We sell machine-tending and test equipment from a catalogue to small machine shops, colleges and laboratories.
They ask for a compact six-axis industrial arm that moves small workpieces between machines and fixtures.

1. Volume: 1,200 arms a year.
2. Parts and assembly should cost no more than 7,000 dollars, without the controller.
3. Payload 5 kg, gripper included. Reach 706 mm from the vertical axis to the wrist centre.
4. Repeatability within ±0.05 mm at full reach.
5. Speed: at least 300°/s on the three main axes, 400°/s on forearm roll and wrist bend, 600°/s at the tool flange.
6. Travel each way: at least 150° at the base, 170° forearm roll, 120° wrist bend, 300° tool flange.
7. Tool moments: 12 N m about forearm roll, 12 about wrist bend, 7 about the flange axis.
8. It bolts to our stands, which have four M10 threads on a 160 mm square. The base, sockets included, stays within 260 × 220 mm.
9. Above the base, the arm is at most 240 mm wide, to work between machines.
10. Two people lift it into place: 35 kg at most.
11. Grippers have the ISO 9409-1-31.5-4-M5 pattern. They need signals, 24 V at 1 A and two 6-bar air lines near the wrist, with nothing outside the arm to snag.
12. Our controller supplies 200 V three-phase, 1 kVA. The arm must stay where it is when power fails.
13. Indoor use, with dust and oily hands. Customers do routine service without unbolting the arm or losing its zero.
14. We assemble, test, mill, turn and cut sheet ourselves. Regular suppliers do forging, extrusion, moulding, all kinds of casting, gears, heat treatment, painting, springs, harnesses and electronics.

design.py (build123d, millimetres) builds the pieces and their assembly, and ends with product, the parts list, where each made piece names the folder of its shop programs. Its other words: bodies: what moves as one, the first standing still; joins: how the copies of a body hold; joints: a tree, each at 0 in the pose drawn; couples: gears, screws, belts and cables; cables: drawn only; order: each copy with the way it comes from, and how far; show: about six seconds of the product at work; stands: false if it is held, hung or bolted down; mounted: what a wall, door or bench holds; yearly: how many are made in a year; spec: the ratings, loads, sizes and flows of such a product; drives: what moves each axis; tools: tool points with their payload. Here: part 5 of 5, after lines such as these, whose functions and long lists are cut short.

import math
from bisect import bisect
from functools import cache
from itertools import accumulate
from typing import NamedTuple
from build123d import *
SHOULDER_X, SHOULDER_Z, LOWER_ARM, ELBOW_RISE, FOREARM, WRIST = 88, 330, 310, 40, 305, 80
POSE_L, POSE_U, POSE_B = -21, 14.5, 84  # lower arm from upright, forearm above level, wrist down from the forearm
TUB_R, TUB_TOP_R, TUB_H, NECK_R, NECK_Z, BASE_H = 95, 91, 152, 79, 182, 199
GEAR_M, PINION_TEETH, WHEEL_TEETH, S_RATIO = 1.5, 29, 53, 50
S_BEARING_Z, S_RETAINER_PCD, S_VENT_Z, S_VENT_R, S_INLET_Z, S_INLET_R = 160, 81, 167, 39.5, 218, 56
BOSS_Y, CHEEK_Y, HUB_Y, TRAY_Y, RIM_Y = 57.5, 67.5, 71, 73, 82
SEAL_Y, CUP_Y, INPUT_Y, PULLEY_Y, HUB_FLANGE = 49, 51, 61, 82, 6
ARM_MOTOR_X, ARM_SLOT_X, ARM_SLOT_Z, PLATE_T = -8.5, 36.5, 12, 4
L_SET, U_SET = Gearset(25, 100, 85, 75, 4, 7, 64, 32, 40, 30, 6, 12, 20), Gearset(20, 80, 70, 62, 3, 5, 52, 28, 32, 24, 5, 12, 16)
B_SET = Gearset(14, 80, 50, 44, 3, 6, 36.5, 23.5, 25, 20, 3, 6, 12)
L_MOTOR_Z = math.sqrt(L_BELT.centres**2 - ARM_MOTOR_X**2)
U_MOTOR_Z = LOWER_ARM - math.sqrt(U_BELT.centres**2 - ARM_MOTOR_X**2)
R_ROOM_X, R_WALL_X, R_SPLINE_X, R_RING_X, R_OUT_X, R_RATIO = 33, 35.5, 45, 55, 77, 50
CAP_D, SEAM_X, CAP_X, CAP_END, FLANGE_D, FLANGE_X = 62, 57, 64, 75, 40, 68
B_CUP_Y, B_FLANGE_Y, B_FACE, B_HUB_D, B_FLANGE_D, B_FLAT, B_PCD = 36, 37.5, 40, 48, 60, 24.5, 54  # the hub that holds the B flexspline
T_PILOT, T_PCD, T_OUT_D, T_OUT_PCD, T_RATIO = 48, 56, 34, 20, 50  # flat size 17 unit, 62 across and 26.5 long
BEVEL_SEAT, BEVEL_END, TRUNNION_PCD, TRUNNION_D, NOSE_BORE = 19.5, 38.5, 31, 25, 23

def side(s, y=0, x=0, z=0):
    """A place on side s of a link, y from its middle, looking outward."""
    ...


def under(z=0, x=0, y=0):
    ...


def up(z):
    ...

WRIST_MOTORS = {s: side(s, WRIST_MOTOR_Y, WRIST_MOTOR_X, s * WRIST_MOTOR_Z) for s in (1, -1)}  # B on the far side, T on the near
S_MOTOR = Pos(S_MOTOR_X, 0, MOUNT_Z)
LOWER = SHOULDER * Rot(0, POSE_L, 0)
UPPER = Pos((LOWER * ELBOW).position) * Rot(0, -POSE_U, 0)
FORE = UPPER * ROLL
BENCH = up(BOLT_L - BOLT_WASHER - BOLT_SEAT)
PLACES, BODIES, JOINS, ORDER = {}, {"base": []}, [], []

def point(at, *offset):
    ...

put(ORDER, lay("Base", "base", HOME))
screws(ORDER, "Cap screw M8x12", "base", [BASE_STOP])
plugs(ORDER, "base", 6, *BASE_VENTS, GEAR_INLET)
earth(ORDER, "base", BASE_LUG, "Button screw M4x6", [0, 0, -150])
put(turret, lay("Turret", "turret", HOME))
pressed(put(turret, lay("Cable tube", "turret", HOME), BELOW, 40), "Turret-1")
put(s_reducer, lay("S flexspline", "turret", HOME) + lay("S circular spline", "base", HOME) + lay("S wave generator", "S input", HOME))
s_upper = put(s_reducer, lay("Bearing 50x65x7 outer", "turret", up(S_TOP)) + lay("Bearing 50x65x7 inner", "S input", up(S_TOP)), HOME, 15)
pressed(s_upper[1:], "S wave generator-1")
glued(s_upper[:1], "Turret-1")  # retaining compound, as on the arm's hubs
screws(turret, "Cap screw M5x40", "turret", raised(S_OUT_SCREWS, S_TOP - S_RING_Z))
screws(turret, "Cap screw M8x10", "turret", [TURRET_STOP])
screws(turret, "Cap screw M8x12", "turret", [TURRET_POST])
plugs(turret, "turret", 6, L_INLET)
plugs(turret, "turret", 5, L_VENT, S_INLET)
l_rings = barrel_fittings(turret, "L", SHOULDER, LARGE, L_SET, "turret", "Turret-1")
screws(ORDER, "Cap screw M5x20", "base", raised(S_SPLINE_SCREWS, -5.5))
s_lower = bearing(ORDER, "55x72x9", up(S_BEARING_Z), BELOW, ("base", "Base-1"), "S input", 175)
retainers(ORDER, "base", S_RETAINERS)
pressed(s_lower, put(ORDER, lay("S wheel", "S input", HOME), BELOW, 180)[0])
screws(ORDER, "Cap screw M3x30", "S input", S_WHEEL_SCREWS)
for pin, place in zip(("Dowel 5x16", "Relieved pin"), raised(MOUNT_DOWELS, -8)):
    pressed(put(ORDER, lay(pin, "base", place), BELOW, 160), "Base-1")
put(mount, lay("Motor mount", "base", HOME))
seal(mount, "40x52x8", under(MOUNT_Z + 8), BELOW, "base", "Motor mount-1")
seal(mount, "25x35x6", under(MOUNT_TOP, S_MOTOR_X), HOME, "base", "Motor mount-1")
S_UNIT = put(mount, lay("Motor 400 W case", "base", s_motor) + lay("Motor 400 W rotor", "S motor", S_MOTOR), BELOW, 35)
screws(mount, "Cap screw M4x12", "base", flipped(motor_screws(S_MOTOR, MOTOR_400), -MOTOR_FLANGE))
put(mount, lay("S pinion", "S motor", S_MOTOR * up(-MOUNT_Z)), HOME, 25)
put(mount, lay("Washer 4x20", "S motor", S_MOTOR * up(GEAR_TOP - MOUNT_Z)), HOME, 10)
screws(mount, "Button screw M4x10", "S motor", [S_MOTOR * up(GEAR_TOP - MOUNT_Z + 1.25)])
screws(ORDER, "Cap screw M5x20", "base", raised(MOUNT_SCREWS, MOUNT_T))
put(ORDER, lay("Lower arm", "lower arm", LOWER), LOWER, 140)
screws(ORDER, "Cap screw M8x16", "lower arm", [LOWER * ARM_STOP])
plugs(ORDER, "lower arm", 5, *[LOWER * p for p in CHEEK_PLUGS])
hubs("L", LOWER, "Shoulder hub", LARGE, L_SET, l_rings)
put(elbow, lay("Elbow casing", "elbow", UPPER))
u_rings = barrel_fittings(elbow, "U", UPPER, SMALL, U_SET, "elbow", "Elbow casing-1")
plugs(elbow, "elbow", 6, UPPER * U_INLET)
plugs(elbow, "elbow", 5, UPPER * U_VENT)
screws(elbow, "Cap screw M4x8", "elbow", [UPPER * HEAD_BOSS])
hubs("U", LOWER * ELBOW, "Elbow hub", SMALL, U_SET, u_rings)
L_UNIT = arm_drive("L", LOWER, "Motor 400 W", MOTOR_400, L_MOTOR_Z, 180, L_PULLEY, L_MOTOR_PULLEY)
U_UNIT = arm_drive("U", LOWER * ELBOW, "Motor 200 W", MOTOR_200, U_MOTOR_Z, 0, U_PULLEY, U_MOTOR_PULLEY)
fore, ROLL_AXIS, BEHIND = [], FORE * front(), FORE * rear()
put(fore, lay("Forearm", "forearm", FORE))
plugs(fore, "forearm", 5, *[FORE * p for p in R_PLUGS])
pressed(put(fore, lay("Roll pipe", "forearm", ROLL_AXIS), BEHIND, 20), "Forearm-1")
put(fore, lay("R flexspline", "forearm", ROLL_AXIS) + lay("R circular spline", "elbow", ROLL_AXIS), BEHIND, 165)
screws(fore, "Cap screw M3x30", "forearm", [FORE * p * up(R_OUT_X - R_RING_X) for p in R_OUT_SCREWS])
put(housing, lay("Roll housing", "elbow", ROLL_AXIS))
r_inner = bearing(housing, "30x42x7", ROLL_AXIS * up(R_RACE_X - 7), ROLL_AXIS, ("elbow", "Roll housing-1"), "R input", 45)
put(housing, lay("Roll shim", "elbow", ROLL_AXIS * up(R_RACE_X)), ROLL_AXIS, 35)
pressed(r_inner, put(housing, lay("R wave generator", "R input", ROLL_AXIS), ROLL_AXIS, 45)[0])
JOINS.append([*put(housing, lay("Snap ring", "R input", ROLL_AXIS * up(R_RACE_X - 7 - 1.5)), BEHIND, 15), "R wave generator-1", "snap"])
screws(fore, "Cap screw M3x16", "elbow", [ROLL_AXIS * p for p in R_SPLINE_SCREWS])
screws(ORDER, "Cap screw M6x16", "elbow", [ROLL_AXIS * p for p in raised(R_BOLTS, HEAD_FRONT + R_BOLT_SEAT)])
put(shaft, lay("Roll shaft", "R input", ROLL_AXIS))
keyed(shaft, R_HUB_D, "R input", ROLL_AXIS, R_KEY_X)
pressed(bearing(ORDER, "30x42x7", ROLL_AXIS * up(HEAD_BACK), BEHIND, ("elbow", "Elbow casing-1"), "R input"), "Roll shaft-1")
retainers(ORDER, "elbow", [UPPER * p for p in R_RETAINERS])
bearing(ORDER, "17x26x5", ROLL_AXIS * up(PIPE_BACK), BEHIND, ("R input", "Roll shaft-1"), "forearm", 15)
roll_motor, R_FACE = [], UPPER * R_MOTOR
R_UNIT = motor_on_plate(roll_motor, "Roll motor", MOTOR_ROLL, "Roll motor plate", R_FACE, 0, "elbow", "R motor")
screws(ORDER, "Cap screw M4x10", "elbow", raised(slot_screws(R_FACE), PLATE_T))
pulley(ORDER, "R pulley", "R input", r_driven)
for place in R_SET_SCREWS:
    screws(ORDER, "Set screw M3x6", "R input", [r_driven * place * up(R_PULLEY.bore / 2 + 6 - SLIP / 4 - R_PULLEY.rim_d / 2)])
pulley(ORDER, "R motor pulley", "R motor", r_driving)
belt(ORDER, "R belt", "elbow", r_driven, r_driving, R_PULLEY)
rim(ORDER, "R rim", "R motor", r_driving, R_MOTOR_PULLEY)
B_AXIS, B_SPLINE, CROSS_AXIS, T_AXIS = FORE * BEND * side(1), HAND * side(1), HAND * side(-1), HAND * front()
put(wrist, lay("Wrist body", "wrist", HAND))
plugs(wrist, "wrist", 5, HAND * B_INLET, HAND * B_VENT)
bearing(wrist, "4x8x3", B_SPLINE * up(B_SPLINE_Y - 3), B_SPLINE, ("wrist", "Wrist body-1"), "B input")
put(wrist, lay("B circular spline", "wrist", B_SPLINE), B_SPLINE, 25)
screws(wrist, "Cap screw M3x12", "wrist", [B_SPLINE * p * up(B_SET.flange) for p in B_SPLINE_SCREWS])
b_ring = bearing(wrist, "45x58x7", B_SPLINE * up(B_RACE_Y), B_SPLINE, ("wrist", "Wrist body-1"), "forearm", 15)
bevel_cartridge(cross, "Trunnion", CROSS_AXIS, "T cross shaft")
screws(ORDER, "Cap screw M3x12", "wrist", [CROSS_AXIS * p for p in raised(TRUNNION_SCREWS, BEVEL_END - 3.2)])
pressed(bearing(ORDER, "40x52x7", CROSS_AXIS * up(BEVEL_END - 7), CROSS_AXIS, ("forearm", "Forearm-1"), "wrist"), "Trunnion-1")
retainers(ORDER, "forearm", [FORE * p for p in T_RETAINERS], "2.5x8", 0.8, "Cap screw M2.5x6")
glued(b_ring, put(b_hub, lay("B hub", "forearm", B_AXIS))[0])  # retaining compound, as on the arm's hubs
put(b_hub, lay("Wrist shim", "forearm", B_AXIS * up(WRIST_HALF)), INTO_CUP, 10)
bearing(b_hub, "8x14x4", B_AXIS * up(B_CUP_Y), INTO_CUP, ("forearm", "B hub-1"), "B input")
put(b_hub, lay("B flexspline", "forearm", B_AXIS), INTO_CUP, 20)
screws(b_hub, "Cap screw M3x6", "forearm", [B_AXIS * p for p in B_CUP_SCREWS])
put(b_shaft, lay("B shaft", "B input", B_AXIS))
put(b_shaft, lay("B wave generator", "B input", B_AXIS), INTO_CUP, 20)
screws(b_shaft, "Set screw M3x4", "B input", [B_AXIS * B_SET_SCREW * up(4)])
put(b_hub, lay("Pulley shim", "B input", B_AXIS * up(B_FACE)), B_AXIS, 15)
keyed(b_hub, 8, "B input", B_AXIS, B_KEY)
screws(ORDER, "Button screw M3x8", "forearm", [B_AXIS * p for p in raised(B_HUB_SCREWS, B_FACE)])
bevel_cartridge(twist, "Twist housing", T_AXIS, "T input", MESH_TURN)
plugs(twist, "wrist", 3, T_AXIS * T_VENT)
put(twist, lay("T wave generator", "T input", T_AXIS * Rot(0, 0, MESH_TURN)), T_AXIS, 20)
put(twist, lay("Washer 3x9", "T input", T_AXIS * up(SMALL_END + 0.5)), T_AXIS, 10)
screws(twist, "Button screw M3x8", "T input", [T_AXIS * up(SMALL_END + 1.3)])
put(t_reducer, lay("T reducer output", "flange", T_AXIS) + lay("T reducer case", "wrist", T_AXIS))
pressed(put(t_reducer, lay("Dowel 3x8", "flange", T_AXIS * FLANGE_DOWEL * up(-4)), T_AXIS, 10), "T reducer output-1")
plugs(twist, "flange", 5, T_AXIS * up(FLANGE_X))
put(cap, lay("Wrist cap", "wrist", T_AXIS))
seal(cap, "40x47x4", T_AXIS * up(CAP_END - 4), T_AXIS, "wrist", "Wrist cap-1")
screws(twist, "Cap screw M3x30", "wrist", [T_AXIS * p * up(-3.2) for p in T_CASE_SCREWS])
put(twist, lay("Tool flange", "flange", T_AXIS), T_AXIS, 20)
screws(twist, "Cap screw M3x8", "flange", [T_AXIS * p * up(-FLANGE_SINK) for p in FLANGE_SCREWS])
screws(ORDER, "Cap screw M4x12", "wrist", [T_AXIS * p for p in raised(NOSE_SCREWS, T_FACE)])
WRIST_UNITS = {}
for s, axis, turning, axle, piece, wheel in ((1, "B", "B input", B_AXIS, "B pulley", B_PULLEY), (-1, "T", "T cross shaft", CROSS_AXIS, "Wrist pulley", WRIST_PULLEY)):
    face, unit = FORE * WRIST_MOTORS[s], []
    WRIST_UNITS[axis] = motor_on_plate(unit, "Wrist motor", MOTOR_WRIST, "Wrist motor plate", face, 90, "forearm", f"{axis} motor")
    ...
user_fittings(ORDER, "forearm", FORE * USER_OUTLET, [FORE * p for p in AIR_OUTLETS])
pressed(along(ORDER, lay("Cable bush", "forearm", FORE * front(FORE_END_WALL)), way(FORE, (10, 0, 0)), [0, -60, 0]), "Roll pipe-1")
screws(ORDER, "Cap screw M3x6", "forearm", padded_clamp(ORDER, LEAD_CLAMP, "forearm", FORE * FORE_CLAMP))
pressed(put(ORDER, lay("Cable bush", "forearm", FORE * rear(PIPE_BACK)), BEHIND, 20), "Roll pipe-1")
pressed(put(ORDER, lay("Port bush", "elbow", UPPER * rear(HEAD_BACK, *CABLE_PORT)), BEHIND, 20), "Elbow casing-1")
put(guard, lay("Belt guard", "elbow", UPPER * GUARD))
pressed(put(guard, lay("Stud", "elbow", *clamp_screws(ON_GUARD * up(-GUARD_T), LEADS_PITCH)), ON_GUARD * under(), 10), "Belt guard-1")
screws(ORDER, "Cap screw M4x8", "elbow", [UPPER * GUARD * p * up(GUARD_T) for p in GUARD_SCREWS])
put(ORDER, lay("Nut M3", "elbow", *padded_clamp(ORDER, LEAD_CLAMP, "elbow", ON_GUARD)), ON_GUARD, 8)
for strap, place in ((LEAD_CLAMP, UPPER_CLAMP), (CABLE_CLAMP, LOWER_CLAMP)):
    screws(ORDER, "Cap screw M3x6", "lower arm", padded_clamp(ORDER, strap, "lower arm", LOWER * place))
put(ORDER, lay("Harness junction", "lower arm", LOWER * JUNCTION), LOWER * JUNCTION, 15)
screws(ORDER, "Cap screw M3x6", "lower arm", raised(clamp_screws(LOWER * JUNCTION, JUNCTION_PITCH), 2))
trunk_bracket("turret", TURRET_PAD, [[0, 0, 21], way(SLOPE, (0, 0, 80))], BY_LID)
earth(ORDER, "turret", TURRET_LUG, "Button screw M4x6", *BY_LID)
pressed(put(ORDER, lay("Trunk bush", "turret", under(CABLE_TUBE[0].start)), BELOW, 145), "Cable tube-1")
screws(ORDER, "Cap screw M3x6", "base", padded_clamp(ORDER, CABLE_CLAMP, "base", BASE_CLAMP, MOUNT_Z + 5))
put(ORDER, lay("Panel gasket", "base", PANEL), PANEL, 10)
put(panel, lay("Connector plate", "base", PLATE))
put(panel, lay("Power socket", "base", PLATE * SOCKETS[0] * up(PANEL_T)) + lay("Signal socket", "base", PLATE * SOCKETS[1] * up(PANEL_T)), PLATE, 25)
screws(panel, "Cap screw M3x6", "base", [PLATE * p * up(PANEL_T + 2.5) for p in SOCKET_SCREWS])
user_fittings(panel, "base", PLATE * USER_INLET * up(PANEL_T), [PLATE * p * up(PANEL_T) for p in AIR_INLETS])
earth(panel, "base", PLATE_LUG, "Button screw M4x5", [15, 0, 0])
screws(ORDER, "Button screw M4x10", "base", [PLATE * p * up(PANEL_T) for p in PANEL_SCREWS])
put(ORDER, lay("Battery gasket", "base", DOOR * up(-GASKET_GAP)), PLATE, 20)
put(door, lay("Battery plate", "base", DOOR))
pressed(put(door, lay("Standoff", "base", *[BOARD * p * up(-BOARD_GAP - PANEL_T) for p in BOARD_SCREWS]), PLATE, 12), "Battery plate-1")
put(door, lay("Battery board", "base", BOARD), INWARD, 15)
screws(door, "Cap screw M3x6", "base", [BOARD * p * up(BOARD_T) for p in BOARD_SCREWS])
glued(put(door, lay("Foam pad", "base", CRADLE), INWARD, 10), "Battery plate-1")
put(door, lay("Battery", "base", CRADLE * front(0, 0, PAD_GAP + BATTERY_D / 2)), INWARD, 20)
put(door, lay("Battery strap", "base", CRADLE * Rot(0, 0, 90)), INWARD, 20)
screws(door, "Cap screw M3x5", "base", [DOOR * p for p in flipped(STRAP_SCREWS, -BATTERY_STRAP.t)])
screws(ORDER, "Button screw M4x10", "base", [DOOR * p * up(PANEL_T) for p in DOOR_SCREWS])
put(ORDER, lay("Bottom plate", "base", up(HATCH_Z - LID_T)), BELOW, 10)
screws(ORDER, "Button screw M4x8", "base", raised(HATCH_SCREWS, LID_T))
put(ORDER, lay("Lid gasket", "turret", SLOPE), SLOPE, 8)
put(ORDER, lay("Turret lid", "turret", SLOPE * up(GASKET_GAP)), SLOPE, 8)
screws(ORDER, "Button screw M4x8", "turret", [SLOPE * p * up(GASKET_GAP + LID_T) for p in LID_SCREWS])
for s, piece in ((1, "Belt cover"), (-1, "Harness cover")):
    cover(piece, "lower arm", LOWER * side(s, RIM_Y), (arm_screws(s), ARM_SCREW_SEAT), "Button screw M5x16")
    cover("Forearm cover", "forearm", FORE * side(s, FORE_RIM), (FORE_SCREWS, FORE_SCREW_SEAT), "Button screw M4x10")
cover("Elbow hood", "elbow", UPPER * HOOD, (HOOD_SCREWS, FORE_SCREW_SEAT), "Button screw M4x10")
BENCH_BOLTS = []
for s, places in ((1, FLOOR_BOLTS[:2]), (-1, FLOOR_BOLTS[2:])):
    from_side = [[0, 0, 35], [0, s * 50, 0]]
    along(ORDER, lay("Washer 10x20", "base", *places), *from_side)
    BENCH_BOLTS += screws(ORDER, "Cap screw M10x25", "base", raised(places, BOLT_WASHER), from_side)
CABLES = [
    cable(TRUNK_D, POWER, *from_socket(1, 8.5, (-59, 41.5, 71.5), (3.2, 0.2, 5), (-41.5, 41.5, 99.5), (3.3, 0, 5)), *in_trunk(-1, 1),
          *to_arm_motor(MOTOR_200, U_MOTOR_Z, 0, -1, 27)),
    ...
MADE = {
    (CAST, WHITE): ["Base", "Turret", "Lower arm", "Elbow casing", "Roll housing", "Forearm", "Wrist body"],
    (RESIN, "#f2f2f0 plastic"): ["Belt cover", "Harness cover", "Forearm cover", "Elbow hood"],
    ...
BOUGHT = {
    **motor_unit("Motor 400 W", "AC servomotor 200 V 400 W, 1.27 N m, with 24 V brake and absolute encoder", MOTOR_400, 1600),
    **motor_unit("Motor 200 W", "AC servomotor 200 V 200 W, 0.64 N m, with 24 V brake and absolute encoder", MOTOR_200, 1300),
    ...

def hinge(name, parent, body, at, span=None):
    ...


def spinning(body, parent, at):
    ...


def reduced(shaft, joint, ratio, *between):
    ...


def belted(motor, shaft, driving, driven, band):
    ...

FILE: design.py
def drive(joint, by, rated, peak, speed, **more):
    return {"joint": joint, "by": by, "rated": rated, "peak": peak, "speed": speed, "brake": True, **more}


U_SQUARE = POSE_U + POSE_L  # how far the forearm stands above square to the lower arm
product = {
    "name": "Six-axis handling robot, 5 kg, 706 mm reach",
    "yearly": 1200,
    "pieces": {**{piece: {"folder": piece.lower().replace(" ", "_"), "material": material, "finish": finish} for (material, finish), pieces in MADE.items()
                  for piece in pieces}, **BOUGHT},
    "bodies": BODIES,
    # Every screw and plug also has sealing thread locker, and the covers and the faces round the grease rooms have liquid gasket: neither is listed
    "joins": JOINS,
    "joints": [
        hinge("S", "base", "turret", up(BASE_H), [-170, 170]),
        hinge("L", "turret", "lower arm", LOWER * side(1), [-65 - POSE_L, 150 - POSE_L]),
        # With the forearm rolled, its corners reach the lower arm's bridge up to 10 degrees sooner; the controller limits U by posture there
        hinge("U", "lower arm", "elbow", UPPER * side(-1), [-70 - U_SQUARE, 190 - U_SQUARE]),
        hinge("R", "elbow", "forearm", ROLL_AXIS * up(R_OUT_X), [-190, 190]),
        hinge("B", "forearm", "wrist", B_AXIS, [-135 - POSE_B, 135 - POSE_B]),
        hinge("T", "wrist", "flange", T_AXIS * up(FLANGE_X), [-360, 360]),
        spinning("S input", "base", up(S_BEARING_Z)),
        spinning("S motor", "base", S_MOTOR),
        spinning("L input", "lower arm", LOWER * side(1, INPUT_Y)),
        spinning("L motor", "lower arm", LOWER * side(1, TRAY_Y, ARM_MOTOR_X, L_MOTOR_Z)),
        spinning("U input", "lower arm", UPPER * side(1, INPUT_Y)),
        spinning("U motor", "lower arm", LOWER * side(1, TRAY_Y, ARM_MOTOR_X, U_MOTOR_Z)),
        spinning("R input", "elbow", ROLL_AXIS),
        spinning("R motor", "elbow", R_FACE * under()),
        spinning("B input", "forearm", B_AXIS * up(B_CUP_Y)),
        spinning("B motor", "forearm", FORE * WRIST_MOTORS[1]),
        spinning("T input", "wrist", T_AXIS * up(BEVEL_END)),
        spinning("T cross shaft", "wrist", CROSS_AXIS * up(BEVEL_END)),
        spinning("T motor", "forearm", FORE * WRIST_MOTORS[-1]),
    ],
    "couples": [
        reduced("S input", "S", -S_RATIO, "S wave generator-1", "S flexspline-1"),
        {"follows": "S motor", "drive": "S input", "ratio": -WHEEL_TEETH / PINION_TEETH, "between": ["S pinion-1", "S wheel-1"]},
        reduced("L input", "L", -L_SET.ratio - 1, "L wave generator-1", "L flexspline-1"),
        belted("L motor", "L input", "L motor pulley-1", "L pulley-1", "L belt-1"),
        reduced("U input", "U", -U_SET.ratio - 1, "U wave generator-1", "U circular spline-1"),
        belted("U motor", "U input", "U motor pulley-1", "U pulley-1", "U belt-1"),
        reduced("R input", "R", -R_RATIO, "R wave generator-1", "R flexspline-1"),
        belted("R motor", "R input", "R motor pulley-1", "R pulley-1", "R belt-1"),
        reduced("B input", "B", B_SET.ratio + 1, "B wave generator-1", "B circular spline-1"),
        belted("B motor", "B input", "Wrist pulley-1", "B pulley-1", "Wrist belt-1"),
        reduced("T input", "T", -T_RATIO, "T wave generator-1", "T reducer output-1"),
        {"follows": "T cross shaft", "drive": "T input", "ratio": -1, "between": ["Mitre gear-1", "Mitre gear-2"]},
        # The T belt passes the B joint, so that the T motor also turns with B, one to one; only its drive says so
        belted("T motor", "T cross shaft", "Wrist pulley-3", "Wrist pulley-2", "Wrist belt-2"),
    ],
    # Motor torque x ratio x 0.75, and no more than the reducer's own rating. That loss counts while a joint lifts; at rest the reducer's friction helps to hold,
    # and the wrist's allowed moments, under "loads", ask at most 12 / 80 = 0.15 and 7 / 50 = 0.14 N m of motors that are rated 0.16.
    # Lifting them takes 125 % of that rating, for the short time of a move.
    "drives": [
        drive("S", S_UNIT, 76, 216, 376),
        drive("L", L_UNIT, 87, 204, 350),
        drive("U", U_UNIT, 38, 96, 400),
        drive("R", R_UNIT, 9.6, 28, 450),
        drive("B", WRIST_UNITS["B"], 9.6, 28, 450),
        drive("T", WRIST_UNITS["T"], 6, 18, 720, **{"with": "B"}),
    ],
    "tools": [{"on": "Tool flange-1", "at": point(BENCH * T_AXIS, 0, 0, WRIST), "payload_kg": 5}],
    "cables": CABLES,
    "order": ORDER,
    "show": [
        {"move": {"S": -55, "L": 58, "U": -22, "B": -60}, "seconds": 1.3},
        {"move": {"L": 30, "U": -5, "B": -15}, "seconds": 0.7},
        {"move": {"S": 40, "L": 15, "U": 35, "R": 100, "B": -140, "T": 180}, "seconds": 1.4},
        {"move": {"S": 120, "L": 88, "U": 42, "R": 0, "B": -26, "T": 360}, "seconds": 1.4},
        {"move": {"S": 0, "L": 0, "U": 0, "B": 0, "T": 0}, "seconds": 1.4},
    ],
    "stands": False,
    "mounted": ["Base-1", *BENCH_BOLTS],
    "spec": {"grams": 27000, "volts": 200, "watts": 1000, "mates": [["Tool flange-1", "PCD 31.5"], ["Base-1", "holes 160"]],
             "loads": [{"joint": "R", "newton_metres": 12}, {"joint": "B", "newton_metres": 12}, {"joint": "T", "newton_metres": 7}]},
}
